**Background**

Owners of ordinary family gardens want the lawn kept short without mowing it themselves or burying a boundary wire. We need a battery-powered robotic lawn mower that finds its own way, cuts a little at a time and returns to its charging station. It will sell as a mid-priced product, so cost matters, but not above reliability.

**Goals**

- Mow up to 1,000 m² within a 12-hour day, including recharging.
- Run 1.8 hours on a charge at a mean draw of 60 W.
- Cut a swath of at least 200 mm, at any height from 25 to 60 mm, set by the mower itself.
- Climb grass slopes of 40 percent.
- Keep working beside house walls and under trees.
- Let the owner change blades and battery with hand tools.

**Constraints**

- Volume: 60,000 a year.
- Size: at most 700 mm long, 500 mm wide and 320 mm high.
- Mass: at most 17 kg with battery, as one person carries it.
- Environment: rain, wet grass, sun, stones and hosing down; protection to IP66.
- Safety: one press by hand on the top stops everything. The blades stop within 1 second when either end is lifted off the ground or the mower is tipped over. Feet at the edge must not reach the blades.
- Charging station: existing. It gives 32 V at 2.5 A through two sprung contacts about 60 mm apart, 131 mm above the ground, which meet the mower's front.
- Processes and suppliers are open.

The designer's answer:

**What the lawn asks for**

I start with area. With blade tips on a 220 mm circle, 0.52 m/s and 15 percent overlap, the mower covers 0.22 × 0.52 × 0.85 = 0.097 m²/s, or 350 m² an hour. A lawn of 1,000 m² needs 2.9 hours of cutting. Doing that on one charge at 60 W takes 174 Wh. The 12-hour day leaves time to recharge, so I take a 21.6 V, 5.1 Ah pack: 110 Wh, or 1.8 hours. It holds twelve 18650 cells and weighs 0.7 kg. At 2.7 A it refills in a little over two hours.

The slope sizes the drive. At the 17 kg limit, on 40 percent and with rolling drag of a tenth of the load, the pull is 167 × (0.37 + 0.09) = 77 N. On a 110.5 mm wheel radius that is 4.3 N m for each of two wheels. Four driven wheels would help grip, but two more motors add about 2.4 kg and the torque doesn't call for them. I drive the two rear wheels and put two free casters in front, 357 mm ahead of the axle. The mower can then turn on the spot.

**Where the wheel motors go**

A small geared motor could give 4.3 N m. At about 100 mm long, though, it would reach out of the 44 mm wide tyre and through the tub's wall, and need a large sealed opening there. The wheel, 221 mm across, is empty. I use a gearless outer-rotor motor, 128 mm across and 20 mm long, inside it. It is rated 4.5 N m with 9 N m peak at 45 rpm, and 45 rpm on this tyre is the 0.52 m/s I need.

The tyre's middle plane lies between the two bearings, a 6003 that locates the wheel and a 6002 that floats against a wave washer. Even with all the weight on the driven pair, each wheel carries about 80 N at the mass limit, against static ratings near 3 kN. The shell and side are die-cast aluminium with turned seats, because plastic would hold neither the bearings nor the rotor true. The axle is turned stainless steel, hollow for the cable. Its nut, tightened to 15 N m, pulls about 15 / (0.2 × 0.012) = 6.3 kN, which is 143 MPa on the 44 mm² left under the O-ring groove.

**Blades that give way, at a height that changes**

A rigid steel bar of 220 × 40 × 2 mm would hold about 19 J at 2,500 rpm and pass it to whatever it hits. Six small blades on pivots hold under 1 J each and swing back from a stone. They are stamped from 420 steel, hardened, and ground on both long edges so that the disc can run either way. The disc is glass-filled polypropylene. A sealed motor drives it directly at 0.38 N m rated, about 100 W.

The cutting height needs a seal that moves. A sliding ring round the 64 mm motor cup would run in grit, so I use a folded rubber bellows. Its clamps lie 70 mm apart at the lowest cut and 20 mm at the highest, and its wall is about 88 mm long when unfolded, so it never stretches. The cup slides on two ground rods. An 8 × 2 lead screw lifts it, driven by a 0.15 N m gear motor through 18 and 34 teeth. That puts 0.28 N m on the screw. At 30 percent efficiency this gives about 270 N before bearing friction; I count on 200 N, against roughly 10 N of weight. The shallow thread holds the height without power. The guide bushes meet solid stops at 20 and 70 mm.

**One dry room inside a wet body**

Sealing the outer body would mean sealing wheel arches, display, keys and sensor windows. Instead a tub and an upper shell form one closed room, and the styled body may get wet. A single sponge ring in the tub's rim, squeezed from 4.8 to 3.6 mm, closes it under 15 screws. Rain that enters the top runs out through five drains in the body's floor. Cables come down through split grommets in raised tubes. The stop key works its sensors by a magnet through a closed floor. The key board and light board lie outside this room, so they are coated.

At 60,000 a year the shells are injection moulded, with 2.5 to 3 mm walls and about 0.8° of draft. The body is ASA for the sun, the tub ABS, the upper shell and grip PC-ABS because the mower is carried by them. Skirt, rear bumper and front cover are polypropylene, which takes knocks. Caster bases, motor cup and guide bracket are glass-filled nylon. The caster arms are bent from 8 mm stainless rod.

**Finding the way, and knowing when to stop**

Satellite positioning alone fails beside walls and under trees, so a solid-state LiDAR and a camera look forward, and a satellite antenna sits under the cap.

Each caster stem slides 12 mm in its base. When the nose is lifted, the caster drops and takes a magnet away from a Hall sensor. A tilt switch trips at 30°, clear of the 22° slope. Either one cuts the disc after half a second, without software. The stop key needs 6 to 8.5 N.

**Building and opening it**

The cutting unit goes into the tub first, then casters, charging socket, wheels and boards. The top is built separately on the upper shell. Its six leads lie in loops that let it lift 250 mm, so they are plugged in sight. The shell is then closed, and battery, hatch, skirt, bumper, front cover and disc follow from below. The battery is behind six screws, and each blade hangs on one.

**Check against the brief**

- 1,000 m² in 12 hours: met by calculation, with one recharge, about 5 hours plus turning.
- 1.8 hours: met with a new pack (110 / 60 = 1.83). There is almost no reserve for ageing, so the pack needs 3.5 Ah cells of the same size: 151 Wh, or 2.0 hours when worn to 80 percent.
- Swath: met, 220 mm. Height: met, 20 to 70 mm, set by motor.
- 40 percent slope: met on torque, 3.7 N m of the rated 4.5 at the actual 14.7 kg. Grip is to be tested; it needs a coefficient of at least 0.4, and more because the casters take part of the weight, a share still to be worked out.
- Walls and trees: to be tested.
- Hand tools: met, with a cross-head driver for the battery hatch and a 2.5 mm hexagon key for the blades.
- Size: met, 635 × 446 × 288 mm over the hub caps and top cap. Mass: met, 14.7 kg.
- IP66: to be tested, as are blades and disc against stones. Sun: ASA suits it, but the outer PP, PC, PC-ABS and TPU parts need UV-stabilised grades and a weathering test.
- Stop by one press: provided; to be tested. **Missed on a slope**, where the mower can creep.
- Blades stopped within 1 second: to be tested for a lifted nose and for tipping over. **Missed for a lifted tail.** The rear axle has no lift sensor, so only the tilt switch acts, when the wheels are about 180 mm up (357 × sin 30°). The grip is at the tail, so people will lift it that way. I accepted this to keep the wheel mounts rigid and sealed, but they need a lift sensor of their own before release.
- Feet: **missed at cuts under 38 mm**, otherwise to be tested. The blade tips stay about 93 mm inside the skirt at the sides, but the guard walls end 38 mm above the ground. At lower cuts the blades run below them, by 18 mm at the lowest, and a child's toes can pass underneath. Inside these walls, a second, lower pair must travel with the cutting unit and end below the blades; it may flatten uncut grass, so the cut is to be tested with it.
- Charging station: height and spacing met by two contact blades, 131 mm up and about 60 mm apart; docking to be tested. Charging takes up to 2.7 × 25.2 = 68 W of the station's 80 W; losses and the boards must fit in the other 12 W, which isn't shown yet.
- Mid-priced: not costed. Parts, tooling and assembly must be priced against a target cost, which the buyer has yet to give.

Two other compromises remain. There is no holding brake; shorted windings only slow the wheels, so a stopped mower can creep on a slope. Each rear wheel needs a spring-applied brake of at least 167 × 0.37 × 0.1105 / 2 = 3.4 N m, whose release current must fit within the 60 W. And bumps are sensed only by wheel current, not by a moving body, so a child could be pushed over; the skirt must yield and switch off the wheels.

**Not yet safe to lift by the tail, near children or on slopes**

None of these four changes, nor the larger cells or UV-stabilised grades, is in the model that follows yet; all hold up its release.

design.py (build123d, millimetres) builds the pieces and their assembly, and ends with product, the parts list, where each made piece names the folder of its shop programs. Its other words: bodies: what moves as one, the first standing still; joins: how the copies of a body hold; joints: a tree, each at 0 in the pose drawn; holds_by: the pair that keeps a setting, or hand, or load; lifted: off the floor for this move; stops: copies that meet at the end of a range; couples: gears, screws, belts and cables; rolls: how it runs on the floor; springs: their two ends; cables: drawn only; order: each copy with the way it comes from, and how far; show: about six seconds of the product at work; along: threaded on before the wire is fixed; yearly: how many are made in a year; spec: the ratings, loads, sizes and flows of such a product; turn: leaves its place by turning; drives: what moves each axis; unit: two parts of one bought reducer or screw. Part 1 of 5:

FILE: design.py
import math
from functools import cache
from itertools import accumulate

from build123d import *

# x forward, y to the mower's left; the origin is on the floor under the middle of the rear axle.
# An outline is a list of corners (x, y, radius), counter-clockwise; a name that ends in _HALF lists the left half only.

DRAFT = 0.8  # degrees, on moulded walls
WALL = 3  # tub, upper shell, hatch
SKIN = 2.8  # body
TRIM = 2.5  # top and wheel covers
WALL_R, TRIM_R, THIN_R, ROOT_R = WALL / 2, TRIM / 2, 1, WALL / 4  # inside corners between moulded walls, between walls of 2, and round the foot of a post
SHUT_OFF = 3  # degrees, of the edges along which a mould's halves shut on each other
GATE_RELIEF = (0.6, 6)  # room for a gate's mark: depth and width

# Thread-forming screws: shank, pilot, clearance hole, boss
SMALL = (2.9, 2.3, 3.2, 6)
MIDDLE = (3.5, 2.8, 3.9, 7.2)
LARGE = (4.2, 3.3, 4.6, 8.6)
PILOT_DEPTH = 12
M4_CLEAR, M4_CORE, M5_CLEAR = 4.5, 3.3, 5.5

# Axes
AXLE_Z = 110.5
DISC_X = 160
CUT_HEIGHT, CUT_LOW, CUT_HIGH = 40, 20, 70
SWIVEL_X, SWIVEL_Y, TRAIL = 381, 106, 24

# Body: stations from nose to tail. Each has the waist, the shoulder, the two edges of the step (which run into the arch's ridge and gully) and the foot of the top housing.
BODY_STATIONS = [
    ((477, 0, 120), (461, 0, 160), (442, 0, 184), (435, 0, 186), (388, 0, 220)),
    ((475, 55, 120), (458, 52, 160), (438, 49, 183), (431, 48, 185), (388, 42, 221)),
    ((468, 103, 121), (450, 96, 159), (430, 90, 182), (423, 88, 184), (386, 80, 222)),
    ((454, 137, 123), (436, 129, 161), (416, 121, 183), (410, 117, 185), (376, 106, 224)),
    ((431, 164, 124), (415, 159, 167), (395, 146, 188), (390, 141, 190), (358, 123, 227)),
    ((401, 184, 126), (388, 177, 174), (371, 162, 194), (368, 156, 197), (338, 133, 231)),
    ((362, 195, 129), (352, 187, 183), (340, 170, 201), (339, 164, 205), (314, 137, 235)),
    ((305, 198, 134), (300, 190, 195), (297, 175, 208), (296, 170, 213), (280, 137, 239)),
    ((245, 199, 141), (243, 190, 206), (242, 180, 213), (241, 176, 217), (236, 137, 243)),
    ((195, 200, 147), (194, 189, 214), (194, 177, 222), (194, 170, 226), (192, 138, 246)),
    ((160, 206, 150), (152, 189, 223), (154, 173, 231), (154, 163, 236), (154, 138, 248)),
    ((131, 213, 160), (117, 188, 234), (120, 170, 239), (121, 158, 243), (122, 139, 249)),
    ((107, 215, 182), (86, 188, 244), (88, 169, 247), (90, 157, 247), (90, 139, 250)),
    ((79, 215, 210), (56, 188, 254), (58, 169, 256), (58, 156, 249), (58, 139, 250)),
    ((42, 214, 231), (26, 188, 262), (27, 169, 264), (28, 155, 248), (28, 138, 248)),
    ((0, 214, 238), (-6, 188, 266), (-5, 169, 268), (-2, 154, 246), (0, 137, 244)),
    ((-42, 214, 231), (-42, 188, 265), (-39, 169, 267), (-34, 153, 241), (-26, 134, 238)),
    ((-79, 215, 210), (-78, 189, 256), (-72, 168, 258), (-64, 150, 231), (-52, 125, 228)),
    ((-107, 215, 181), (-109, 190, 237), (-101, 167, 240), (-88, 143, 219), (-70, 109, 220)),
    ((-129, 211, 157), (-128, 184, 212), (-119, 162, 217), (-105, 130, 208), (-81, 91, 216)),
    ((-145, 187, 151), (-136, 160, 196), (-128, 143, 202), (-114, 114, 204), (-85, 72, 215)),
    ((-152, 135, 151), (-138, 116, 190), (-132, 106, 196), (-120, 88, 202), (-87, 54, 215)),
    ((-155, 68, 151), (-140, 60, 188), (-134, 56, 194), (-123, 46, 201), (-89, 28, 215)),
    ((-156, 0, 151), (-141, 0, 188), (-135, 0, 194), (-124, 0, 201), (-90, 0, 215)),
]
FLANK_BULGE = (0.36, 0.54)  # how far in and how far up the flank's tangents meet
SEAM = [(510, 115), (450, 119), (375, 125), (286, 133), (200, 143), (150, 146), (100, 146)]  # x and z of the body's edge over the skirt
ARCH_R, LEG_Z = 120, 72
TAIL_NOTCH = (172, 126, 138, 26)  # half width below and above, top, corner radius
NOSE_NOTCH = (80, 74, 108, 146, 9)  # half width below and above, bottom, top, corner radius
LEDGE_Z = 204  # the body's floor under the top housing
DRAINS, DRAIN_D, GUTTER_DEEP = {(124, -20): -90, (376, 72): 0, (378, -68): 0}, 10, 3  # through both floors, each with the way of its gutter in the upper shell
HOUSING_SPRUE = (135, 15)  # its mark lies over a dimple in the body's floor
DRUM_DRAINS = [(228, -156), (270, -156)]  # where the body's floor stands out over the upper shell

# Skirt: its lower edge and its bead at the first body stations
SKIRT_BOTTOM = [60, 60, 60, 60, 61, 61, 62, 62, 63, 63, 64, 64, 65]
SKIRT_BEAD = [82, 82, 82, 79, 65, 64, 65, 65, 66, 66, 67, 67, 68]
SKIRT_LEDGE_Z, SKIRT_LEDGE_WIDE = 108, 17
SKIRT_SCREWS_HALF = [(430, 126), (378, 170), (256, 173), (154, 172), (130, 172)]
SKIRT_PLATE, SKIRT_PLATE_RIBS = [(182, 161, 2), (182, 188, 0), (123, 199, 0), (123, 161, 2)], (142, 166, 180)  # round the two screws ahead of a wheel
BUMPER_KNEE_Z, BUMPER_TUCK, BUMPER_FRONT = 86, 15, -122
SILL_FRONT = -126
BUMPER_SCREWS_HALF = [(-129, 158), (-133, 52)]

# Top
HOUSING_HALF = [(393, 141, 75), (100, 145, 600), (-85, 138, 62), (-96, 0, 500)]
LIP_HALF = [(394, 142, 76), (100, 146, 600), (-92, 139, 62), (-104, 0, 500)]
CREST_HALF = [(349, 125, 58), (100, 127, 600), (-32, 124, 62), (-41, 0, 500)]
PANEL_HALF = [(346, 122, 55), (100, 124, 600), (13, 122, 56), (6, 0, 500)]
CROWN_Z, CROWN_R = 275, 880
LIP_RISE = [(-104, 2), (-80, -4), (-30, -2), (60, 0), (300, 2), (360, 2), (394, -4)]  # x, and height over the crown
CREST_RISE = [(-41, 9), (-20, 4.5), (30, 1.5), (60, 1), (349, 1)]
HATCHING = -41  # degrees, of the lip's ribs and the vent's slots
RIB_PITCH, RIB_GROOVE, RIB_DEPTH, RIBS_END = 4, 2.4, 1, 62
VENT_PITCH, VENT_WIDE, VENT_COUNT, VENT_LAST, VENT_REAR = 8, 3.8, 23, (372, 89), 355
CAP_X, CAP_Y = 249, -65
DRUM_R, DRUM_TOP, DRUM_DECK = 103, 277, 262
CAP_R, CAP_RIM_Z, CAP_RIDGE_R, CAP_TOP, GLOW_R, GLOW_WIDE, CAP_FACE_Z = 104.5, 280.5, 77, 287.5, 60, 4, 283
CAP_BAR, CAP_PLAY = (28, 72, 9), 0.5
CAP_SCREW_R, CAP_FACE_SCREW, CAP_LEADS, LIGHT_BOARD_R = 78, 42, 30, 63
GLOW_LEDGE, DECK_DRAINS = 2.5, (80, 8)  # what ring and face are bonded to; radius and diameter of the deck's drains
SENSOR_X, SENSOR_Z = 393, 246
BEZEL = (-66, 65, 227, 263)  # y from and to, z from and to
CAMERA_Y, LIDAR_Y, LIDAR_EYE_PITCH, LIDAR_EYES = -37, 26, 25, (14, 25, 14)
LIDAR_GRILLE, BEZEL_DOTS = (6, 2.8, 258), (25, 5, 263.3)  # count, pitch and height: the slots over each small eye, and the dimples under the lip
LAMP_Y, LAMP_Z, LAMP_WINDOW = -84, 250, (13, 8)
CONTROL_Y = 79
STOP_X, STOP_SIZE, STOP_TOP, STOP_TRAVEL = 198, (46, 68, 9), 280.5, 2.5
DISPLAY_X, WINDOW_SIZE, DISPLAY_SIZE = 248, (42, 68, 2), (33, 53, 4)
KEYS_X, KEY_PITCH, KEY_SIZE = 287, 18, (12, 14, 2.5)
KEY_BOARD_Z, KEY_BOARD = 252, (162, 300, 42, 116)
KEY_SCREWS = [(167, 50), (167, 108), (272, 50), (272, 108)]
STOP_FOOT_Z, STOP_FLOOR_Z, STOP_FLOOR, STOP_PLAY = 261, 257, 1.6, 0.25  # the key's lower edge, the floor of its pocket, and its play there
STOP_PIN_PITCH, STOP_DRAIN, STOP_TUBE = 40, (-14, 0), (5.8, 9.6, 249)  # the tubes under the pocket: bore, outside, lower end
STOP_PAD_PITCH = 12  # of the pads under each long side of the key
KEYPAD_SIZE, KEYPAD_SQUEEZE, TAIL_HOLE = (19, 73.4, 2), 0.8, (232, 8)  # the hole takes the display's tail through the board
KEYPAD_PEGS, KEYPAD_PEG_D = [(KEYS_X - 8, CONTROL_Y - KEY_PITCH), (KEYS_X + 8, CONTROL_Y + KEY_PITCH)], 2.5  # their holes in the key board
PANEL_SCREWS = [(50, 85), (50, -85), (130, 60), (322, 78)]
LIP_SCREWS_HALF, GRIP_RIB_Z = [(-20, 55), (-73, 80), (-78, 22)], 264
WELL_TOP = 256
BONDED_SEAL, WELL_HOLE = (3.5, 5.3, 7.2, 1), 3.7  # captive on the screws in the wells: bore of the lip and of the ring, outside, thickness
HOUSING_SCREWS_HALF = [(356, 116), (110, 132), (10, 129), (-83, 45)]
CAMERA_SCREWS, LAMP_SCREW, SINK_SCREWS = [(366, -56), (366, -18)], (364, -84), [(347, -4), (347, 56)]
SENSOR_SEAT_Z, SINK_Z, SINK_X, LIDAR_SIZE, LIDAR_SCREW_PITCH = 228, (224, 262), (340, 352, 356), (31, 74, 32), 24
GROMMETS = [(CAP_X, CAP_Y), (260, CONTROL_Y), (370, LIDAR_Y), (370, CAMERA_Y)]
GLAND_D, GLAND_Z, GROMMET_SQUEEZE = 20, 208, 1.1  # the tubes that hold them pass the plugs, and end above the wet floor
GROMMET_HOLES = {"Cap": [(-3, 0, 3), (4, 0, 1.4)], "Key": [(0, 0, 4.5)], "LiDAR": [(0, 0, 5)], "Camera": [(0, 3, 3.5), (0, -4, 3)]}  # place and size of each cable
VENT_AT, VENT_D, VENT_Z = (205, -25), 12, 216  # on a chimney under the cap

# Chassis
TUB_HALF = [(433, 86, 20), (412, 136, 30), (385, 150, 30), (-121, 150, 18)]
FLOOR_Z, WELL_Z, BELLY_Z, FLANGE_Z, RIM_Z = 105, 92, 52, 142, 149
FLANGE_WIDE, SEAL_GROOVE, SEAL_DEEP, SEAL_SECTION = 7, (1.2, -3.8), 3.6, (4.6, 4.8)
WELL_HALF = [(272, 147, 8), (48, 147, 8), (48, 104, 5), (20, 104, 5)]
BELLY_HALF = [(7, 78, 12), (38, 96, 5), (38, 117, 5), (-118, 117, 14)]
BELLY_STEP_Z = 68
GUARD_HALF = [(283, 132, 2), (283, 141, 2), (112, 141, 20), (76, 113, 2), (82, 105, 2), (118, 132, 14)]
GUARD_Z, SHOULDER_Z, FINGER_Z, FINGER_YS, FINGER_XS = 38, 80, 46, (84, 110), (254, 284)
RIBBED_PANEL, PANEL_RIB_PITCH = (286, 347, -88, 50, 12), 11.5
FLOOR_SEAM, FLOOR_PITS_HALF, WING_BOSS = (273, 356, 70), [(348, 140), (-110, 122)], (-93, 131)
TROUGH_R, MOUNT_Y, MOUNT_SCREWS, MOUNT_SPIGOT = 38, 160, (32, 20), 24
LID_SCREWS_HALF = [(437.5, 99), (403, 151.5), (320, 159.5), (205, 159.5), (75, 159.5), (-75, 159.5), (-130.5, 105), (-130.5, 0)]
LID_STEP_Z, LID_TOP = 164, 201
APRON_HALF, APRON_RIBS = [(454, 78, 70), (424, 150, 60), (379, 184, 70), (190, 194, 100), (126, 204, 4), (122, 166, 4), (-143, 166, 12), (-150, 0, 600)], (178, 230, 285, 345)
WALL_RIBS, LID_RIBS = (-105, -80, -55, -37, 37, 290, 320, 345), (-40, -10, 30, 275, 340)  # x of the stiffening ribs
BAY = (-98, -27, 88, 97.5)  # x from and to, half width, roof
BATTERY_SIZE, BATTERY_Z = (68.5, 142.5, 43.5), 50.5  # 6s2p of 18650 cells
PACK_SOCKET_AT, PACK_SOCKET_HOLE, PACK_PLUG = (-72, 79.5), (23.6, 14.2), (18, 12.2, 19)  # in the bay's roof
CLIP_XS, CLIP_Y, CLIP_Z = (125, 205), 122, 125  # where the long cables pass the cutting unit
HATCH_HALF = [(-3, 0, 200), (-9, 108, 12), (-114, 108, 12)]
HATCH_SCREWS_HALF = [(-14, 0), (-19, 99), (-104, 99), (-107, 0)]
HATCH_PAN = (-99, -26, 92)
GASKET_THICK, GASKET_GAP = 3, 2  # free and squeezed
FRONT_COVER_SCREWS_HALF = [(423, 62), (366, 45)]  # the front pair lies under the tub's floor
SOCKET_BACK_X, CONTACT_Y, CONTACT_Z = 441, 42, 131
SPEAKER_AT, SPEAKER_SCREW = (316, -56), 27
BOARD = 1.6
DRIVE_BOARD_AT, DRIVE_BOARD_SIZE, DRIVE_BOARD_HOLES = (-27, 0, 116), (150, 128), [(-69, 58), (-69, -58), (-3, 0), (70, 58), (70, 20), (70, -58)]
MAIN_BOARD_AT, MAIN_BOARD_SIZE, MAIN_BOARD_HOLES = (326, 22, 128), (110, 104), (49, 46)
HALL_BOARD, HALL_SCREW, HALL_PIN = (-38, 8, -9, 9), -22, (5, 6, 2)  # the pin clocks the board: place and diameter

# Drive wheel and hub motor, with z along the axle from the mower's middle
TYRE_R, TREAD_R, TYRE_FROM, TYRE_TO = 110.5, 99, 176, 220
LUGS, LUG_ROOT, LUG_TIP, LUG_LONG, LUG_PHASE = 18, 10, 4.5, 28, 100
RIM_R, RIM_FLOOR, RIM_TOP, RIM_KEYS = 95, 182, 213, 9
TYRE_STRETCH, TYRE_LIP_R, TYRE_PINCH = 0.8, 88.5, 0.3  # the tyre is stretched over the rim, and its lip lies pinched under the cover
COVER_R, COVER_FACE, STAR_DEPTH, HUB_CAP_D, HUB_CAP_TOP = 92, 219, 7, 52, 223
STAR = [(55, 62), (81, 68), (82, 85)]  # radius and angle of one arm's three corners
COVER_SCREW_R, COVER_POST_Z = 84.5, 202
ROTOR_D, ROTOR_BORE, ROTOR_FROM, ROTOR_TO = 128, 115, 181, 201
SHELL_FROM, SHELL_FLANGE, SHELL_R, SHELL_FLOOR, FLANGE_R, FLANGE_SCREW_R = 176, 182, 68, 205, 80, 74
SIDE_FROM, SEAL_FROM, INNER_BEARING, OUTER_BEARING = 172, 165, 172, 204
BEARING_6003, BEARING_6002, AXLE_SEAL = (17, 35, 10), (15, 32, 9), (17, 28, 7)  # the inner one locates the wheel, the outer one floats on the axle
BEARING_SPRING = (15.3, 20, 0.8)  # as it is squeezed
AXLE_END, AXLE_THREAD_TO, AXLE_FLATS, AXLE_STEP, AXLE_BORE, AXLE_COLLAR, STATOR_SEAT = 129, 147, 14, 158, 6, 21.5, (20, 193)
MOUNT_THICK, MOUNT_FOOT, MOUNT_LEAD_IN = 4, 145, 0.4
AXLE_GROOVE = (9.6, 152, 2.5)  # diameter, start and width, for an O-ring 9.5 x 1.5

# Caster, with the origin on the floor under its swivel
CASTER_D, CASTER_WIDE, CASTER_CORE_D, CASTER_GROOVES = 80, 41, 70, 30
ARM_D, ARM_BEND, ARM_Z, ARM_OUT, ARM_END, STEM_TOP, CASTER_DROP = 8, 10, 86, 38, 16.5, 138, 12
GROUND_D = 7.95  # stems and guide rods, where they run in their bushes
END_PLAY = 0.5  # of the caster wheel and the lift screw
CASTER_BASE_D, CASTER_SCREW_R, CASTER_TUBE_TOP, DOME_TOP = 66, 26, 124, 148
COLLAR = (20, 4)
CASTER_SPRING, SPRING_SEAT_Z, SHROUD = (0.8, 19, 4, 24), 93.5, (22, 93)  # wire, outside, active coils, free length; the shroud's bore and lower end
BEARING_688 = (8, 16, 5)

# Cutting unit, with the origin on the disc's axis in the plane of the blades
DISC_D, RECESS_D, RECESS_Z, DISC_SCREW_R, DISC_CAP = 203, 82, 9, 18.5, (21, 7.5)
BLADES, BLADE_R, BLADE_SIZE, BLADE_TIP, BLADE_HOLE, BLADE_BEVEL = 6, 87, (36, 19, 0.6), 23, 6.2, 15
DISC_Z, BLADE_SHOULDER = 1.2, 5.8
HUB_D, HUB_TOP, HUB_NECK, HUB_PILOT, HUB_POCKET = 50, 26, 18, (16, 10), (11, 14.5)  # pilot and the screw's pocket: diameter and end
CUP_Z, CUP_TOP, CUP_D, MOTOR_SIZE, MOTOR_SCREW_R = 30, 111, 64, (57, 55), 17.5
CUP_LEAD_Z, CUP_LEAD_XS = 107, (-27, -42)  # the level run of the motor's leads through the cup's notch: over the bellows ring at the lowest cut, under the bracket at the highest
MOTOR_SHAFT, SHAFT_END, SHAFT_END_FLAT, MOTOR_SPIGOT = 10, 8, 1, 25  # the end is D-shaped and tapped M4
PLATE_D, PLATE_THICK, PLATE_HUB, PLATE_FINS = 74, 2.5, (43, 36), (20, 6)  # the hub across and over its flats; count and height of the fins
CUP_GROOVE = (51.5, 2.1, 1.15)  # middle diameter, width and depth, for an O-ring 50 x 1.5
GUIDE_Y, GUIDE_FROM, ROD_SPAN, ROD_CHAMFER, LIFT_X, LIFT_LEAD, NUT_Z = 68, 82, (86, 186), 0.6, -23, 2, 97
CUP_BEAM_PITCH, CUP_BEAM_WIDE, CUP_RIB_FROM, CUP_RIB_DEEP = 11, 5, 22, 4  # under each of the cup's arms, two beams run into the guide boss
TOWER_R, TOWER_TOP, TOWER_SCREW_R, BELLOWS_FOLDS, BELLOWS_R, BELLOWS_FLANGE = 48, 120, 57, 4, (36, 45), 1.6
BRACKET_Z, BRACKET_FOOT, BRACKET_LEGS_HALF = 183, 108, [(36, 73), (-70, 42)]
GEAR_MODULE, GEAR_TEETH, GEAR_Z, GEAR_WIDE = 1, (18, 34), 188, 5
HEIGHT_MOTOR_X = LIFT_X - GEAR_MODULE * sum(GEAR_TEETH) / 2
GEAR_COVER_SCREWS = [(-71, 72), (-14, 95)]
HEIGHT_MAGNET = (-20, -GUIDE_Y)
AXLE_BORE_TO, FLATS_TO, FLATS_RAMP, CABLE_SLOT, MOUNT_SLOT, ARM_TAP = 186.5, 164, 20, (176, 192), (18.5, 4.5), 10
BLADE_SCREW, BLADE_SOCKET, BLADE_RELIEF = (9, 2.4, 7.5), (2.5, 1.8), (3.1, 1.2)  # head, its height, shank; key size and depth; diameter and width
CLAMP_THICK, CLAMP_BORE, LIFT_SEAT_Z, GEAR_BACKLASH = 1.5, 78, 101, 0.2
CONTACT, CONTACT_TAIL, CONTACT_HOLE = (1, 10, 7, 20, 78, 1.5), 6, 5.3  # thickness, width, foot, blade, angle, radius
STUD_HEAD, STUD_SHANK, STUD_THREAD, STUD_LONG, STUD_SOCKET = (8, 2.6), (5, 7), 10.5, 21, (2.5, 1.8)  # the shank's diameter and length, and where the thread begins under the head
STUD_POCKET, POCKET_MOUTH, LEAD_IN = (7.4, 2.2), 0.6, 18  # for an O-ring 5 x 1.5; the cones that lead it in lean by the last, as in ISO 3601-2
BUSH_SEAT, BUSH_CORED, PRESS, ROD_SLOT = 11.93, 11.2, 0.08, (8.05, 8.5)  # seats of bushes and rods
SPEAKER_Z, SPEAKER_FOAM, BATTERY_PAD, THERMAL_PAD = 109, (40, 34, 1.5), (50, 100, 5), (68, 28, 1)
STOP_SPRING, STOP_SCREW = (0.7, 8.6, 8, 27), 6.5  # wire, outside, active coils, free length; the length of the screws that keep the key in

# Bought units
TAPPING_HEADS = {2.9: (5.5, 2.41), 3.5: (6.6, 2.9), 4.2: (8, 3.49)}  # ISO 7049
PAN_HEADS, BUTTON_HEADS = {3: (5.6, 2.4), 4: (8, 3.1)}, {3: (5.7, 1.65), 4: (7.6, 2.2)}  # ISO 7045, ISO 7380
GUIDE_BUSH, LIFT_BUSH, LIFT_JOURNAL = (8, 12, 8, 16), (5, 9, 5, 13), 4.95  # bore, outside, length, flange
WASHER, WAVE_WASHER, WIDE_WASHER, FLANGE_HEAD = (4.3, 9, 0.8), (4.3, 9, 0.5), (4.3, 10, 1), (9, 2.4)
INSERT, INSERT_HEAD = (4, 5.6, 8.2), (7.9, 1.1)  # thread, the hole that its 6.3 knurl is melted into, length under the head
WHEEL_PLUG, WHEEL_SOCKET = (10, 18, 8, 10), (12, 22)  # body and nose, across and long; the plug passes the axle's nut
NUT_M4, AXLE_NUT, NUT_COLLAR, TERMINAL_THICK = (4, 7, 3.2), (12, 18, 10.8), (16.9, 14.4, 3.6), 0.75
P_CLIP, P_CLIP_HOLE, P_CLIP_END = (5, 10, 1.2), 10.5, 15.5  # cable, width, band; from the cable to the screw and to the legs' end
HEIGHT_MOTOR_SIZE, LIFT_NUT, SHAFT_FLAT = (25, 60), (22, 3.5, 10.2, 14), 0.5
GNSS_PATCH, LOCATOR_CELL, LTE_ANTENNA, LTE_AT = (36, 36, 7), (40, 30, 5), (80, 20, 0.5), (225, 126)
SENSOR_FOOT, CELL_Z, CELL_PAD = 2.5, 112.5, (30, 22, 12)

# Sockets on the boards, about each board's origin
DRIVE_PLUGS = {"battery": (-45, 54), "left wheel": (67, 36), "right wheel": (67, 0), "mowing motor": (64, -36), "mowing sensors": (54, -59), "height motor": (56, 59), "height sensor": (38, -59), "link": (-69, 14), "charge": (-69, -26)}
PLUG_PEGS, PEG_D = {"battery": [(10.9, -2.3), (-10.9, -2.3)], "mowing motor": [(2.3, 8), (2.3, -8)]}, 3  # of the two heavy sockets
MAIN_PLUGS = {"link": (-49, 22), "keys": (-50, -12), "light": (-26, -47), "speaker": (-13, -47), "headlight": (0, -47), "right lift": (11, -47), "left lift": (38, 47), "locator": (24, 47), "lidar": (-13, 10.875), "camera": (24, -21),
              "satellite": (-34, -32.9), "cellular": (39.5, 1), "wifi": (39.5, -9)}
KEY_PLUGS, HALL_PLUG = {"main": GROMMETS[1], "display": (246, CONTROL_Y)}, -32


# ---------------------------------------------------------------- Shapes that many pieces share
def slope(degrees=DRAFT):
    return math.tan(math.radians(degrees))


def both(half):
    """A left half, and its mirror image."""
    return list(half) + [(p[0], -p[1], *p[2:]) for p in reversed(half) if p[1]]


def oblong(x0, x1, y0, y1, r=0):
    return [(x1, y0, r), (x1, y1, r), (x0, y1, r), (x0, y0, r)]


def centred(x, y, length, width, r=0):
    return oblong(x - length / 2, x + length / 2, y - width / 2, y + width / 2, r)


def polar(r, degrees, x=0, y=0):
    return x + r * math.cos(math.radians(degrees)), y + r * math.sin(math.radians(degrees))


def between(table, x):
    """The value that a table of (x, value) has at x."""
    table = sorted(table)
    x = min(max(x, table[0][0]), table[-1][0])
    return next(a[1] + (b[1] - a[1]) * (x - a[0]) / (b[0] - a[0]) for a, b in zip(table, table[1:]) if x <= b[0])


def outline(corners, z=0, inset=0):
    """The edges of a polygon with rounded corners, moved inward by inset."""
    spots = [Vector(c[0], c[1], z) for c in corners]
    hand = math.copysign(1, sum(a.cross(b).Z for a, b in zip(spots, spots[1:] + spots[:1])))
    arcs = []
    for k, corner in enumerate(corners):
        a, b = (spots[k] - spots[k - 1]).normalized(), (spots[(k + 1) % len(spots)] - spots[k]).normalized()
        turn = math.atan2(a.cross(b).Z, a.dot(b))
        tip = spots[k] + Vector(0, 0, hand).cross(a + b) * (inset / (1 + a.dot(b)))
        r = max(corner[2] - inset * hand * math.copysign(1, turn), 0.3) if corner[2] else 0
        reach = r * math.tan(abs(turn) / 2)
        arcs.append((tip - a * reach, tip + (b - a).normalized() * (r / math.cos(turn / 2) - r) if r else None, tip + b * reach))
    edges = []
    for (start, middle, end), following in zip(arcs, arcs[1:] + arcs[:1]):
        if middle is not None:
            edges.append(Edge.make_three_point_arc(start, middle, end))
        edges.append(Edge.make_line(end, following[0]))
    return edges


def plan(corners, z=0, inset=0):
    return Face(Wire(outline(corners, z, inset)))


def prism(corners, z0, z1, draft=DRAFT, inset=0):
    """The outline at z0, drawn to z1 and narrowing on the way."""
    if not draft:
        return Solid.extrude(plan(corners, z0, inset), (0, 0, z1 - z0))
    return Solid.make_loft([Wire(outline(corners, z0, inset)), Wire(outline(corners, z1, inset + abs(z1 - z0) * slope(draft)))], ruled=True)


def cone(x, y, z0, z1, d, draft=DRAFT):
    """A round of diameter d at z0 that narrows toward z1."""
    base, high = Plane((x, y, z0), z_dir=(0, 0, z1 - z0)), abs(z1 - z0)
    return Solid.make_cone(d / 2, d / 2 - high * slope(draft), high, base) if draft else Solid.make_cylinder(d / 2, high, base)


def rod(x, y, z0, z1, d):
    return cone(x, y, z0, z1, d, 0)


def boss(x, y, tip, root, screw):
    """A screw boss, which widens from its tip to its root."""
    return cone(x, y, tip, root, screw[3], -DRAFT)


def pilot(x, y, mouth, way, screw, depth=PILOT_DEPTH, reach=PILOT_DEPTH + 0.5):
    """The hole of a thread-forming screw; past the screw's reach it has draft."""
    r, straight = screw[1] / 2, min(depth, reach)
    tail = [(r - (depth - straight) * slope(1), depth)] if depth > straight else []
    return Plane((x, y, mouth), z_dir=(0, 0, way)) * turned([(0, -0.01), (r, -0.01), (r, straight), *tail, (0, depth)])


def post_core(x, y, tip, root, screw):
    """What hollows a tall boss from its root, up to the floor of its pilot hole."""
    way = math.copysign(1, root - tip)
    return cone(x, y, tip + way * (PILOT_DEPTH + 2), root + way * 0.01, screw[3] - 3.4, -DRAFT)


def rib(a, b, tip, root, thick=1.4):
    """A rib from a to b in plan, which thickens from its tip to its root."""
    side = Vector(a[1] - b[1], b[0] - a[0]).normalized() * (thick / 2)
    return prism([(p[0] + s * side.X, p[1] + s * side.Y, 0) for p, s in ((a, -1), (b, -1), (b, 1), (a, 1))], tip, root, -DRAFT)


def rim_round(x, y, tip, root, bore, thick=1.4):
    """A collar round a screw's head, which thickens from its tip to its root."""
    lean = abs(tip - root) * slope()
    return Pos(x, y) * turned([(bore / 2, tip), (bore / 2 + thick, tip), (bore / 2 + thick + lean, root), (bore / 2 - lean, root)])


def profile(points):
    """Half a section (radius, z), to be revolved; a third number rounds that corner."""
    if any(len(p) > 2 for p in points):
        return Plane.XZ * plan([(*p, 0)[:3] for p in points])
    return Face(Wire.make_polygon([(r, 0, z) for r, z in points]))


def turned(points):
    return Solid.revolve(profile(points), 360, Axis.Z)


def rooted(x, y, tip, floor, d):
    """A post or boss, d across at its tip, with draft and a radius where it meets the floor."""
    r, sunk = d / 2 + abs(tip - floor) * slope(), floor - math.copysign(1, tip - floor)
    return Pos(x, y) * turned([(0, tip), (d / 2, tip), (r, floor, ROOT_R), (r + 1, floor), (r + 1, sunk), (0, sunk)])


def level(shape, *heights):
    """The edges that lie flat at these heights."""
    return shape.edges().filter_by(lambda edge: any(all(abs((edge @ t).Z - z) < 1e-4 for t in (0, 0.5, 1)) for z in heights))


def rounded(shape, r, *heights):
    return shape.fillet(r, level(shape, *heights))


def coved(host, z, r, *parts):
    """The host and the parts that stand on its face at the height z, with a radius round their feet."""
    whole, own = host.fuse(*parts), level(host, z)
    return whole.fillet(r, [edge for edge in level(whole, z) if min(other.distance_to(edge @ 0.5) for other in own) > 1e-3])


def cove_under(z, r, within, *parts):
    """The same for parts that hang from a face and run out past its edge: the radius is cut off where within ends."""
    return coved(prism(oblong(-500, 500, -500, 500), z, z + 0.5, 0), z, r, *parts) & within


def along_x(shape):
    """A shape drawn with (y, z) in plan and x upward, laid in place."""
    return Plane.YZ * shape


def along_y(shape, side):
    """A shape drawn about z, laid on the rear axle with z pointing out to that side."""
    return axle_place(side) * shape


def axle_place(side):
    return Pos(0, 0, AXLE_Z) * Rot(-90 * side, 0, 0)


# ---------------------------------------------------------------- Sculpted shells: closed curves, joined by bands
def stack(rings, curved=()):
    """A solid through rings, each the left half of a closed curve; the first and last are flat. Bands are straight, but for those from ring to ring in curved."""
    steps = [sum((ring[k + 1] - ring[k]).length for ring in rings[1:-1]) / (len(rings) - 2) for k in range(len(rings[0]) - 1)]
    faces = []
    sides = [[Edge.make_spline([(p.X, s * p.Y, p.Z) for p in ring], [(0, s * ring[1].Y / steps[0], 0), (0, -s * ring[-2].Y / steps[-1], 0)], parameters=[0, *accumulate(steps)], scale=False) for ring in rings] for s in (1, -1)]
    for curves in sides:
        k = 0
        while k < len(rings) - 1:
            last = dict(curved).get(k, k + 1)
            faces += Shell.make_loft([Wire([c]) for c in curves[k:last + 1]], ruled=last == k + 1).faces()
            k = last
    return Solid(Shell(faces + [Face(Wire([sides[0][k], sides[1][k]])) for k in (0, -1)]))


def tangents(ring):
    wide = [Vector(ring[1].X, -ring[1].Y, ring[1].Z), *ring, Vector(ring[-2].X, -ring[-2].Y, ring[-2].Z)]
    return [((b - a).normalized() + (c - b).normalized()).normalized() for a, b, c in zip(wide, wide[1:], wide[2:])]


def moved_in(ring, inset, z):
    """The ring moved inward in plan, and set to the height z; both are one number, or one for each station."""
    each = lambda v, k: v[min(k, len(v) - 1)] if isinstance(v, list) else v
    return [Vector(p.X, p.Y, each(z, k)) + Vector(-t.Y, t.X).normalized() * each(inset, k) for k, (p, t) in enumerate(zip(ring, tangents(ring)))]


WAIST = [Vector(*station[0]) for station in BODY_STATIONS]


@cache
def body_solid(depth=0):
    """The body's skin as one solid, or what lies depth under it."""
    waist, shoulder, *deck = ([Vector(*station[k]) for station in BODY_STATIONS] for k in range(5))
    inward, upward = FLANK_BULGE
    pull = [Vector(a.X + (b.X - a.X) * inward, a.Y + (b.Y - a.Y) * inward, a.Z + (b.Z - a.Z) * upward) for a, b in zip(waist, shoulder)]
    flank = [[a * (1 - t) ** 2 + c * (2 * t * (1 - t)) + b * t**2 for a, b, c in zip(waist, shoulder, pull)] for t in (0.25, 0.5, 0.75)]
    low = 60 - depth
    rings = [moved_in(waist, [(low - p.Z) * slope(0.9) for p in waist], low), waist, *flank, shoulder, *deck]
    sunk = [moved_in(rings[0], depth, low)]
    for k in range(1, len(rings)):
        row = []
        for i, (p, t) in enumerate(zip(rings[k], tangents(rings[k]))):
            a = t.cross(p - rings[k - 1][i]).normalized()
            b = t.cross(rings[k + 1][i] - p).normalized() if k + 1 < len(rings) else a
            row.append(p - (a + b) * (depth / (1 + a.dot(b))))
        sunk.append(row)
    sunk[0] = moved_in(sunk[1], [(low - p.Z) * slope(0.9) for p in sunk[1]], low)
    lid = [Vector(150 + (p.X - 150) * 0.85, p.Y * 0.7, 270 - depth) for p in deck[-1]]
    return stack([*sunk, lid], curved=[(1, 5)])


def body_well(depth=0):
    """The recess that the top housing and the cap's drum stand in; a chamfer under its floor's radius keeps the wall even"""
    floor = LEDGE_Z - depth * WALL / SKIN
    parts = prism(both(HOUSING_HALF), floor, 300, -DRAFT, 0.4 - depth), cone(CAP_X, CAP_Y, floor, 300, 2 * (DRUM_R + 1.4 + depth), -DRAFT)
    return [part.chamfer(depth * 3 / 4, None, level(part, floor)) if depth else rounded(part, WALL_R, floor) for part in parts]


def arch(grow=0):
    r = ARCH_R + grow
    x, z = polar(r, SHUT_OFF, 0, AXLE_Z)
    foot = x + z * slope(SHUT_OFF)
    edge = [Edge.make_three_point_arc((x, -300, z), (0, -300, AXLE_Z + r), (-x, -300, z)), *Wire.make_polygon([(-x, -300, z), (-foot, -300, 0), (foot, -300, 0), (x, -300, z)], close=False).edges()]
    return Solid.extrude(Face(Wire(edge)), (0, 600, 0))


def under_seam(rise=0):
    line = [(x, -300, z + rise) for x, z in SEAM]
    edge = [Edge.make_spline(line), *Wire.make_polygon([line[-1], (SEAM[-1][0], -300, 0), (SEAM[0][0], -300, 0), line[0]], close=False).edges()]
    return Solid.extrude(Face(Wire(edge)), (0, 600, 0))


def tail_notch(grow=0):
    below, above, top, r = TAIL_NOTCH
    return along_x(prism([(below + 2, 20, 0), (below, LEG_Z + 6, 20), (above, top, r), (-above, top, r), (-below, LEG_Z + 6, 20), (-below - 2, 20, 0)], -220, -110, 0, -grow))


def socket_outline():
    below, above, bottom, top, r = NOSE_NOTCH
    return [(below, bottom, 4), (above, top, r), (-above, top, r), (-below, bottom, 4)]


def body_cuts(grow=0):
    """All that is cut from the body's lower edge."""
    return [under_seam(grow), arch(grow), tail_notch(grow), along_x(prism(socket_outline(), 450, 520, 0, -0.3 - grow)), prism(oblong(-220, -100, -300, 300), 0, LEG_Z + grow, 0)]


def cap_screws(x=0, y=0):
    return [polar(CAP_SCREW_R, a, x, y) for a in (90, 210, 330)]


def top_wells():
    """The hollow posts of the upper shell that the top is screwed to: x, y and height."""
    return [(*p, WELL_TOP) for p in PANEL_SCREWS + both(LIP_SCREWS_HALF)] + [(*p, DRUM_DECK - TRIM) for p in cap_screws(CAP_X, CAP_Y)]


def chimneys():
    """The tubes on the upper shell that hold the grommets and the vent: x, y, bore and height."""
    return [(*p, GLAND_D, GLAND_Z) for p in GROMMETS] + [(*VENT_AT, VENT_D, VENT_Z)]


def floor_holes():
    return [(x, y, 16) for x, y, _ in top_wells()] + [(x, y, d + 2 * WALL + 2) for x, y, d, _ in chimneys()] + [(x, y, MIDDLE[2]) for x, y in both(HOUSING_SCREWS_HALF)] + [(*p, DRAIN_D) for p in DRAINS]


def body_room():
    """What lies under the skin and round the recess, with a radius where the two meet"""
    room = body_solid(SKIN).cut(*body_well(SKIN))
    skin, walls = ({edge for face in room.faces() if (face.geom_type == GeomType.BSPLINE) == free for edge in face.edges()} for free in (True, False))
    return room.fillet(SKIN / 2, [edge for edge in room.edges() if edge in skin and edge in walls and (edge @ 0.5).Z > LEDGE_Z + WALL])


def make_body():
    with BuildPart() as body:
        add(body_solid().cut(*body_well()))
        add(body_room(), mode=Mode.SUBTRACT)
        add(body_cuts(), mode=Mode.SUBTRACT)
        # Holes in the floor under the top housing
        add([rod(x, y, LID_TOP - 1, LEDGE_Z + 1, d) for x, y, d in floor_holes() + [(*p, DRAIN_D) for p in DRUM_DRAINS]], mode=Mode.SUBTRACT)
        add(cone(*HOUSING_SPRUE, LEDGE_Z - GATE_RELIEF[0], LEDGE_Z + 1, 2 * GATE_RELIEF[1], -60), mode=Mode.SUBTRACT)
    return body.part


def skirt_ring(inset, z):
    return moved_in(WAIST, [inset - (1 if p.X > 440 else 0) for p in WAIST], z)


def skirt_notch(grow=0):
    half, low = NOSE_NOTCH[0], NOSE_NOTCH[2] - 0.6
    return along_x(prism([(half + 0.1, low, 4), (half + 1, 160, 0), (-half - 1, 160, 0), (-half - 0.1, low, 4)], 450 - grow, 520, 0, -grow))


def make_skirt():
    top, ledge = 152, SKIRT_LEDGE_Z
    with BuildPart() as skirt:
        add(stack([skirt_ring(0.8, 40), skirt_ring(0.4, SKIRT_BOTTOM), skirt_ring(0, SKIRT_BEAD), skirt_ring(1, [z + 2 for z in SKIRT_BEAD]), skirt_ring(2, top)]))
        room = [skirt_ring(-3, 30), skirt_ring(-3, [z - 0.5 for z in SKIRT_BOTTOM]), skirt_ring(3.3, [z + 0.5 for z in SKIRT_BOTTOM]), skirt_ring(4.3, ledge), skirt_ring(SKIRT_LEDGE_WIDE, ledge),
                skirt_ring(SKIRT_LEDGE_WIDE, ledge + TRIM), skirt_ring(4.4, ledge + TRIM), skirt_ring(3.9, top + 2)]
        add(stack(room), mode=Mode.SUBTRACT)
        add(under_seam(-0.4), mode=Mode.INTERSECT)
        add([arch(), skirt_notch()], mode=Mode.SUBTRACT)
        # Tabs for the screws, a ribbed plate ahead of each wheel, and ribs under the ledge
        edge, inner = Edge.make_spline(skirt_ring(6, 0)[:12]), Edge.make_spline(skirt_ring(SKIRT_LEDGE_WIDE - 1, 0)[:12])
        features = []
        for side in (1, -1):
            (front, inside, _), (_, outside, _), (rear, _, _), _ = SKIRT_PLATE
            features += [prism([(x, side * y, r) for x, y, r in SKIRT_PLATE], ledge - 1, ledge + 2, 0), rib((rear + 2, side * (inside + 2)), (front - 1, side * (inside + 2)), ledge - 4, ledge, 1.2),
                         *[rib((x, side * (inside + 2)), (x, side * outside), ledge - 3.5, ledge + 0.5, 1.2) for x in SKIRT_PLATE_RIBS], *[rim_round(x, side * y, ledge - 4, ledge, 8.4, 1.2) for x, y in SKIRT_SCREWS_HALF[3:]]]
            for x, y in SKIRT_SCREWS_HALF[:3]:
                root = edge.closest_points(Vertex(x, y, 0))[0]
                way = (Vector(x, y) - root).normalized()
                bar = prism(oblong(0, (Vector(x, y) - root).length + 7, -7, 7, 0)[2:] + [((Vector(x, y) - root).length + 7, s * 7, 6.5) for s in (-1, 1)], ledge - 1, ledge + 2, 0)
                features.append(Pos(root.X, side * root.Y) * Rot(0, 0, side * math.degrees(math.atan2(way.Y, way.X))) * bar)
            for k in range(9):
                a = Edge.make_spline(skirt_ring(3, 0)[:12]).position_at(0.27 + 0.07 * k)
                b = inner.closest_points(Vertex(a))[0]
                features.append(rib((a.X, side * a.Y), (b.X, side * b.Y), ledge - 8, ledge + 0.5, 1.2))
        add(features)
        add([rod(x, y, ledge - 2, ledge + 3, MIDDLE[2]) for x, y in both(SKIRT_SCREWS_HALF)], mode=Mode.SUBTRACT)
    return skirt.part


def bumper_solid(depth=0):
    floor = LEG_Z + depth
    return stack([moved_in(WAIST, BUMPER_TUCK + depth * 0.4, floor), moved_in(WAIST, 0.2 + depth, BUMPER_KNEE_Z + depth * 0.4), moved_in(WAIST, -0.6 + depth, 150 + depth)])


def bumper_bounds(inset=0):
    return tail_notch(-0.3 - inset) & prism(oblong(-220, BUMPER_FRONT - inset, -300, 300), 0, 200, 0)


def make_rear_bumper():
    with BuildPart() as bumper:
        add(bumper_solid())
        add(bumper_solid(SKIN), mode=Mode.SUBTRACT)
        add(bumper_bounds(), mode=Mode.INTERSECT)
        add([rod(x, y, LEG_Z - 1, LEG_Z + 4, MIDDLE[2]) for x, y in both(BUMPER_SCREWS_HALF)], mode=Mode.SUBTRACT)
    return bumper.part


def make_rear_sill():
    """The band under the bumper, from leg to leg; a moulding apart from the body"""
    with BuildPart() as sill:
        edge = both([(SILL_FRONT + 4, 214, 1), (-131, 210, 3), (-146, 186, 6), (-140, 130, 60), (-142, 0, 500)]) + [(SILL_FRONT + 4, -150, 30), (SILL_FRONT, -120, 30), (SILL_FRONT, 120, 30), (SILL_FRONT + 4, 150, 30)]
        extrude(plan(edge, LEG_Z), TRIM, dir=(0, 0, -1))
        with Locations(*both(BUMPER_SCREWS_HALF)):
            Cylinder(MIDDLE[2] / 2, 400, mode=Mode.SUBTRACT)
    return sill.part


# ---------------------------------------------------------------- Top
def crown(y):
    return CROWN_Z - CROWN_R + math.sqrt(CROWN_R**2 - y**2)


def under_crown(drop=0):
    """All that lies so far under the top's crowned face."""
    section = [Edge.make_three_point_arc((-150, 200, crown(200) - drop), (-150, 0, CROWN_Z - drop), (-150, -200, crown(200) - drop)), *Wire.make_polygon([(-150, -200, crown(200) - drop), (-150, -200, 150), (-150, 200, 150), (-150, 200, crown(200) - drop)], close=False).edges()]
    return Solid.extrude(Face(Wire(section)), (600, 0, 0))


def top_ring(half, inset=0, rise=0, drop=0):
    """Stations along one of the top's outlines, on the crown; rise is a height or a table."""
    edges = outline(both(half), 0, inset)
    spots = [edges[-1] @ 0.5, edges[-1] @ 0.8]
    for edge, count in zip(edges, (5, 6, 1, 3, 5, 2)):
        spots += [edge @ (k / count) for k in range(count)]
    spots += [edges[6] @ 0, edges[6] @ 0.5]
    return [Vector(p.X, p.Y, crown(p.Y) + (between(rise, p.X) if isinstance(rise, list) else rise) - drop) for p in spots]


def flat(ring, z):
    return [Vector(p.X, p.Y, z) for p in ring]


def under_lip(drop=0, reach=0):
    """All that lies so far under the face of the top's rim; with reach it runs on level past the edge."""
    edge = [top_ring(LIP_HALF, 0, LIP_RISE, drop)]
    if reach:
        near = top_ring(LIP_HALF, -0.5, LIP_RISE, drop)
        edge = [[Vector(p.X, p.Y, q.Z) for p, q in zip(top_ring(LIP_HALF, -reach), near)], near]
    return stack([flat(edge[0], 180 - drop), *edge, top_ring(CREST_HALF, 0, CREST_RISE, drop), top_ring(PANEL_HALF, -0.3, -0.8, drop), flat(top_ring(PANEL_HALF, 40), 258 - drop)])


def top_rim(x0, x1):
    """The rim round the top's panel, from x0 to x1."""
    span = prism(oblong(x0, x1, -300, 300), 240, 300, 0)
    return (under_lip() & span).cut(under_lip(WALL, 3))


def hatch_line(x, y, wide):
    """A long strip through x, y in the direction of the ribs and slots."""
    return Pos(x, y) * Rot(0, 0, HATCHING) * plan(centred(0, 0, 900, wide))


def groove(run, solid):
    """A V-groove that follows a solid's top face along a line in plan."""
    count, across = math.ceil(run.length / 22), Vector(polar(RIB_GROOVE, HATCHING + 90))
    spots = [solid.find_intersection_points(Axis(run @ (k / count) + Vector(0, 0, 300), (0, 0, -1)))[0][0] for k in range(count + 1)]
    return Solid.make_loft([Wire.make_polygon([p - Vector(0, 0, RIB_DEPTH), p + across + Vector(0, 0, RIB_DEPTH + 0.3), p - across + Vector(0, 0, RIB_DEPTH + 0.3)]) for p in spots], ruled=True)


def make_grip():
    """The ribbed lip at the rear of the top."""
    face = under_lip()
    with BuildPart() as grip:
        add(top_rim(-200, RIBS_END - 0.2))
        # The ledge that the cover lies on
        add((prism(both(PANEL_HALF), 240, 290, 0, -2.3) & prism(oblong(-200, RIBS_END - 1, -300, 300), 230, 300, 0) & under_crown(1.8)).cut(under_crown(2 * TRIM)))
        add([prism(both(PANEL_HALF), 240, 290, 0, -0.2).cut(under_crown(TRIM)), prism(both(PANEL_HALF), 230, 290, 0, 4)], mode=Mode.SUBTRACT)
        # It carries the mower: a rib inside the housing's rear wall backs the lip, and ribs tie that to six bosses
        front, *rear = LIP_SCREWS_HALF
        back = prism(both(HOUSING_HALF), GRIP_RIB_Z, 290, -DRAFT, 3.3).cut(prism(both(HOUSING_HALF), GRIP_RIB_Z - 1, 291, DRAFT, 5), prism(oblong(-40, 500, -200, 200), 250, 300, 0))
        ties = [rib((a[0], s * a[1]), (b[0], s * b[1]), GRIP_RIB_Z + 0.5, 290, 1.7) for s in (1, -1) for p in rear for a, b in ((front, p), (p, (p[0] - 12.4, p[1])))]
        add(back.fuse(*ties, *[boss(x, y, WELL_TOP, 290, MIDDLE) for x, y in both(LIP_SCREWS_HALF)]) & under_lip(WALL - 1))
        add([pilot(x, y, WELL_TOP, 1, MIDDLE, crown(y) - WELL_TOP) for x, y in both(LIP_SCREWS_HALF)], mode=Mode.SUBTRACT)
        band = plan(both(LIP_HALF), 0, 1.5).cut(plan(both(CREST_HALF), 0, -1.5), plan(oblong(RIBS_END - 2, 500, -200, 200)))
        lines = [Pos(*polar(k * RIB_PITCH, HATCHING + 90)) * Edge.make_line(polar(-300, HATCHING), polar(300, HATCHING)) for k in range(-38, 38)]
        add([groove(run, face) for line in lines for run in (band & line or Compound([])).edges() if run.length > 6], mode=Mode.SUBTRACT)
    return grip.part

def vent_slots():
    field = plan(both(LIP_HALF), 0, 6) & plan([(400, -150, 0), (400, 95, 0), (VENT_REAR, 95, 0), (VENT_REAR, -60, 0), (330, -150, 0)])
    field = field.faces()[0].cut(Face(Wire.make_circle(CAP_R + 3, Plane((CAP_X, CAP_Y, 0)))))
    strips = [field & hatch_line(*polar(-k * VENT_PITCH, HATCHING + 90, *VENT_LAST), VENT_WIDE) for k in range(VENT_COUNT)]
    return [Solid.extrude(face, (0, 0, 300)) for strip in strips if strip for face in strip.faces() if face.area > 20]


def key_places():
    return [(KEYS_X, CONTROL_Y + (k - 1.5) * KEY_PITCH) for k in range(4)]


WINDOW_PLACE = Pos(DISPLAY_X, CONTROL_Y, crown(CONTROL_Y) - 1.2) * Rot(-math.degrees(math.asin(CONTROL_Y / CROWN_R)), 0, 0)
KEYPAD_Z, KEY_BASE_Z = 261, 242  # the top of the keypad's mat, and the tray under the board


def stop_pins():
    return [(0, s * STOP_PIN_PITCH / 2) for s in (1, -1)]


def stop_tubes():
    """Two guide the stop key's pins, and one drains its pocket past the key board."""
    return [(STOP_X + x, CONTROL_Y + y) for x, y in (*stop_pins(), STOP_DRAIN)]


def stop_pocket(floor=STOP_FLOOR_Z, play=STOP_PLAY):
    return prism(centred(STOP_X, CONTROL_Y, *STOP_SIZE), floor, 290, -0.6, -play)


def stop_relief(floor=STOP_FLOOR_Z, wall=0):
    """A groove in the pocket's rear wall, in which the mark of the key's gate travels"""
    deep, wide = GATE_RELIEF
    return prism(centred(STOP_X - STOP_SIZE[0] / 2, CONTROL_Y, 2 * deep, wide, 0.3), floor, 290, -0.6, -STOP_PLAY - wall)


def make_top_cover():
    (x0, x1, y0, y1), (tube_bore, tube, tube_end), (mat_x, mat_y, _) = KEY_BOARD, STOP_TUBE, KEYPAD_SIZE
    with BuildPart() as panel:
        add(prism(both(PANEL_HALF), 240, 290, 0))
        add(under_crown(), mode=Mode.INTERSECT)
        add(under_crown(TRIM), mode=Mode.SUBTRACT)
        add(top_rim(RIBS_END + 0.2, 500).cut(prism(both(PANEL_HALF), 230, 290, 0, 1.5)))
        add(vent_slots(), mode=Mode.SUBTRACT)
        # Bosses, the wall round the key board, the stop key's closed pocket with its tubes, and the seat that seals on the keypad
        wall = prism(oblong(x0, x1, y0, y1, 4), KEY_BOARD_Z, 280, -0.6, -2.2).cut(prism(oblong(x0, x1, y0, y1, 4), KEY_BOARD_Z - 1, 281, 0.6, -0.9))
        pocket = [prism(centred(STOP_X, CONTROL_Y, *STOP_SIZE), STOP_FLOOR_Z - STOP_FLOOR, 280, -0.6, -1.9), stop_relief(STOP_FLOOR_Z - STOP_FLOOR, STOP_FLOOR), *[cone(x, y, tube_end, STOP_FLOOR_Z, tube, -DRAFT) for x, y in stop_tubes()]]
        seat = prism(oblong(KEYS_X - mat_x / 2, KEYS_X + mat_x / 2, y0 - 1.5, y1 + 1.5), KEYPAD_Z - KEYPAD_SQUEEZE, 280, -DRAFT).cut(prism(centred(KEYS_X, CONTROL_Y, mat_x, mat_y, 2), KEYPAD_Z - 1, 281, 0.6, 1.4))
        bosses = [boss(x, y, WELL_TOP, 280, MIDDLE) for x, y in PANEL_SCREWS] + [boss(x, y, KEY_BOARD_Z + BOARD, 280, SMALL) for x, y in KEY_SCREWS]
        add(wall.fuse(*pocket, seat, *bosses) & under_crown(1))
        add([pilot(x, y, WELL_TOP, 1, MIDDLE, crown(y) - 2.2 - WELL_TOP) for x, y in PANEL_SCREWS] + [pilot(x, y, KEY_BOARD_Z + BOARD, 1, SMALL, crown(y) - 3.8 - KEY_BOARD_Z) for x, y in KEY_SCREWS], mode=Mode.SUBTRACT)
        # Openings of cap, stop key, display and keys
        add([rod(CAP_X, CAP_Y, 230, 300, 2 * DRUM_R + 0.6), stop_pocket(), stop_relief(), *[rod(x, y, tube_end - 1, STOP_FLOOR_Z + 1, tube_bore) for x, y in stop_tubes()],
             WINDOW_PLACE * prism(centred(0, 0, *WINDOW_SIZE[:2], 3), 0, 5, -7, -0.15), prism(centred(DISPLAY_X, CONTROL_Y, *DISPLAY_SIZE[:2], 1), 255, 290, 0, -0.9),
             *[prism(centred(x, y, *KEY_SIZE), KEYPAD_Z + 2, 290, 0, -0.2) for x, y in key_places()]], mode=Mode.SUBTRACT)
        # The key lands on four pads, so that grit on the floor can't block it; they lie abreast of the magnet, which thus comes down when one end is pressed
        add([prism(centred(STOP_X + a * STOP_SIZE[0] / 2, CONTROL_Y + b * STOP_PAD_PITCH / 2, 3, 2), STOP_FOOT_Z - STOP_TRAVEL, STOP_FLOOR_Z - 0.5, 0) for a in (1, -1) for b in (1, -1)])
    return panel.part


def housing_solid(depth=0):
    floor = LEDGE_Z + depth
    return rounded(prism(both(HOUSING_HALF), floor, 290 + depth, -0.7, 1 + depth), TRIM_R + TRIM - depth, floor)


def drum_opening():
    """In the housing's wall and floor: close round the drum at the top, and wider down in the body's recess."""
    foot = LEDGE_Z - 10
    return cone(CAP_X, CAP_Y, foot, 290, 2 * (DRUM_R + 0.4 + (crown(HOUSING_HALF[1][1]) - foot) * slope(SHUT_OFF)), SHUT_OFF)


def bezel_outline():
    y0, y1, z0, z1 = BEZEL
    return [(y1 - 0.6, z0, 4), (y1, z1 + 20, 0), (y0, z1 + 20, 0), (y0 + 0.6, z0, 4)]


def make_top_housing():
    floor = LEDGE_Z + TRIM
    with BuildPart() as housing:
        add(housing_solid())
        add(housing_solid(TRIM), mode=Mode.SUBTRACT)
        add(under_lip(WALL + 0.1, 3).fuse(prism(oblong(-200, 500, -200, 200), 190, 240, 0)), mode=Mode.INTERSECT)
        # Windows in the floor
        windows = [prism(oblong(-70, 85, y0, y1, 22), LEDGE_Z - 1, floor + 1, 0) for y0, y1 in ((16, 112), (-112, -16))]
        # Posts of camera, headlight and heat sink
        posts = [*CAMERA_SCREWS, LAMP_SCREW]
        add([boss(x, y, SENSOR_SEAT_Z, floor - 1, SMALL) for x, y in posts] + [cone(x, y, SINK_Z[0], floor - 1, 12, -DRAFT) for x, y in SINK_SCREWS])
        # Two hollow posts take a blow on the stop key from the key base
        props, prop_top = [(STOP_X, y) for y in (KEY_BOARD[2] + 3, KEY_BOARD[3] - 3)], KEY_BASE_Z - 0.3
        add([cone(x, y, prop_top, floor - 1, 10, -DRAFT) for x, y in props])
        add([cone(x, y, prop_top - TRIM, LEDGE_Z - 0.01, 5.6, -DRAFT) for x, y in props], mode=Mode.SUBTRACT)
        add([*windows, drum_opening(),
             along_x(prism(bezel_outline(), SENSOR_X - 6, 400, 0, -0.2)), along_x(prism(centred(LAMP_Y, LAMP_Z, *LAMP_WINDOW, 2), SENSOR_X - 12, 400, -1, -0.15)),
             *[pilot(x, y, SENSOR_SEAT_Z, -1, SMALL) for x, y in posts], *[post_core(x, y, SENSOR_SEAT_Z, LEDGE_Z, SMALL) for x, y in posts],
             *[cone(x, y, SINK_Z[0] - TRIM, LEDGE_Z - 0.01, 7.6, -DRAFT) for x, y in SINK_SCREWS], *[rod(x, y, LEDGE_Z, SENSOR_SEAT_Z, MIDDLE[2]) for x, y in SINK_SCREWS],
             *[rod(x, y, LEDGE_Z - 1, floor + 1, d) for x, y, d in floor_holes()]], mode=Mode.SUBTRACT)
    return housing.part


def make_sensor_bezel():
    """Drawn with x upward: the camera's flared recess, and the LiDAR's field with its three eyes."""
    y0, y1, z0, z1 = BEZEL
    face, back = SENSOR_X - 0.3, SENSOR_X - 3.3
    flare = lambda grow, deep: Solid.make_loft([Wire(outline(centred(CAMERA_Y, SENSOR_Z, 50, 29, 3), face + 0.01 - grow / 4, -grow)), Wire(outline(centred(CAMERA_Y, SENSOR_Z + 3, 26, 19, 3), face - deep, -grow))], ruled=True)
    with BuildPart() as bezel:
        extrude(plan([(y1 - 0.6, z0, 4), (y1 - 0.2, crown(y1) - 7.2, 0), (0, CROWN_Z - 7.3, 500), (y0 + 0.2, crown(y0) - 7.2, 0), (y0 + 0.6, z0, 4)], back), face - back, dir=(0, 0, 1))
        extrude(plan(oblong(y0 - 2, y1 + 2, z0 - 2, z1, 2), back), 1.5, dir=(0, 0, -1))  # a flange behind the housing's wall
        add(flare(2.2, 10))
        add([flare(0, 8), rod(CAMERA_Y, SENSOR_Z + 3, face - 12, face, 14.4), prism(centred(LIDAR_Y + 1, SENSOR_Z, 71, 31, 4), face - 1.2, face + 1, -3),
             prism(centred(CAMERA_Y, SENSOR_Z + 3, 23, 16.6, 2), face - 8.6, face - 7, 0)], mode=Mode.SUBTRACT)
        # A frame round the large eye, a grille over each small one, and a row of dimples under the lip
        add(prism(centred(LIDAR_Y, SENSOR_Z + 0.7, 29, 28.2, 9), face - 1.3, face - 0.3, 3))
        (slots, slot_pitch, slot_z), (dots, dot_pitch, dot_z) = LIDAR_GRILLE, BEZEL_DOTS
        add([*[rod(LIDAR_Y + (k - 1) * LIDAR_EYE_PITCH, SENSOR_Z + 1, back - 2, face, d + 0.4) for k, d in enumerate(LIDAR_EYES)],
             *[prism(centred(LIDAR_Y + s * LIDAR_EYE_PITCH + (k - (slots - 1) / 2) * slot_pitch, slot_z, 1.4, 4), face - 2, face, 0) for s in (1, -1) for k in range(slots)],
             *[rod((k - (dots - 1) / 2) * dot_pitch, dot_z, face - 0.8, face + 1, 1.6) for k in range(dots)]], mode=Mode.SUBTRACT)
    return bezel.part


DRUM_FOOT = LEDGE_Z + 3  # water runs under it to the drains


def make_cap_drum():
    r, foot = DRUM_R, DRUM_FOOT
    wide = r + (DRUM_TOP - foot) * slope(0.6)
    with BuildPart() as drum:
        # Outer wall, rim, and the sunken deck that carries the light board
        revolve(profile([(wide - TRIM, foot), (wide, foot), (r, DRUM_TOP), (r - 12, DRUM_TOP, TRIM_R + TRIM), (r - 14, DRUM_DECK, TRIM_R), (0, DRUM_DECK), (0, DRUM_DECK - TRIM),
                         (r - 11.8, DRUM_DECK - TRIM, TRIM_R + TRIM), (r - 9.8, DRUM_TOP - TRIM, TRIM_R), (r - TRIM, DRUM_TOP - TRIM, TRIM_R)]), Axis.Z)
        with Locations(*cap_screws()):
            Cylinder(MIDDLE[2] / 2, 600, mode=Mode.SUBTRACT)
        with Locations((0, CAP_FACE_SCREW), (0, -CAP_FACE_SCREW)):
            Cylinder(SMALL[2] / 2, 600, mode=Mode.SUBTRACT)
        with Locations((CAP_LEADS, 0), (-CAP_LEADS, 0)):
            Cylinder(9, 600, mode=Mode.SUBTRACT)  # the cables' ways
        with PolarLocations(DECK_DRAINS[0], 6):
            Cylinder(DECK_DRAINS[1] / 2, 600, mode=Mode.SUBTRACT)
    return drum.part


def make_cap_ring():
    inner = GLOW_R + CAP_PLAY
    with BuildPart() as ring:
        revolve(profile([(CAP_R, DRUM_TOP + 0.2), (CAP_R - 0.03, CAP_RIM_Z - 0.8), (CAP_R - 1, CAP_RIM_Z), (CAP_RIDGE_R, CAP_TOP), (inner, CAP_FACE_Z), (inner, CAP_FACE_Z - TRIM), (inner + GLOW_LEDGE, CAP_FACE_Z - TRIM), (CAP_RIDGE_R, CAP_TOP - TRIM), (CAP_R - TRIM, CAP_RIM_Z - 2.1), (CAP_R - TRIM + 0.1, DRUM_TOP + 0.2)]), Axis.Z)
        add([boss(x, y, DRUM_DECK, CAP_TOP - 2, MIDDLE) for x, y in cap_screws()])
        add([pilot(x, y, DRUM_DECK, 1, MIDDLE, CAP_TOP - 3 - DRUM_DECK) for x, y in cap_screws()], mode=Mode.SUBTRACT)
    return ring.part


def make_light_guide():
    """Cap ring and cap face are bonded all round to its two ledges, so that the cap is one tight roof."""
    inner, foot, seat = GLOW_R - GLOW_WIDE, DRUM_DECK + BOARD, CAP_FACE_Z - TRIM
    within, without = inner - CAP_PLAY - GLOW_LEDGE, GLOW_R + CAP_PLAY + GLOW_LEDGE
    with BuildPart() as guide:
        revolve(profile([(GLOW_R - 0.1, CAP_FACE_Z), (inner + 0.1, CAP_FACE_Z), (inner, seat), (within, seat), (within, seat - 2), (inner + 0.6, seat - 2), (inner + 0.9, foot), (GLOW_R - 0.35, foot),
                         (GLOW_R - 0.1, seat - 2), (without, seat - 2), (without, seat), (GLOW_R, seat)]), Axis.Z)
    return guide.part
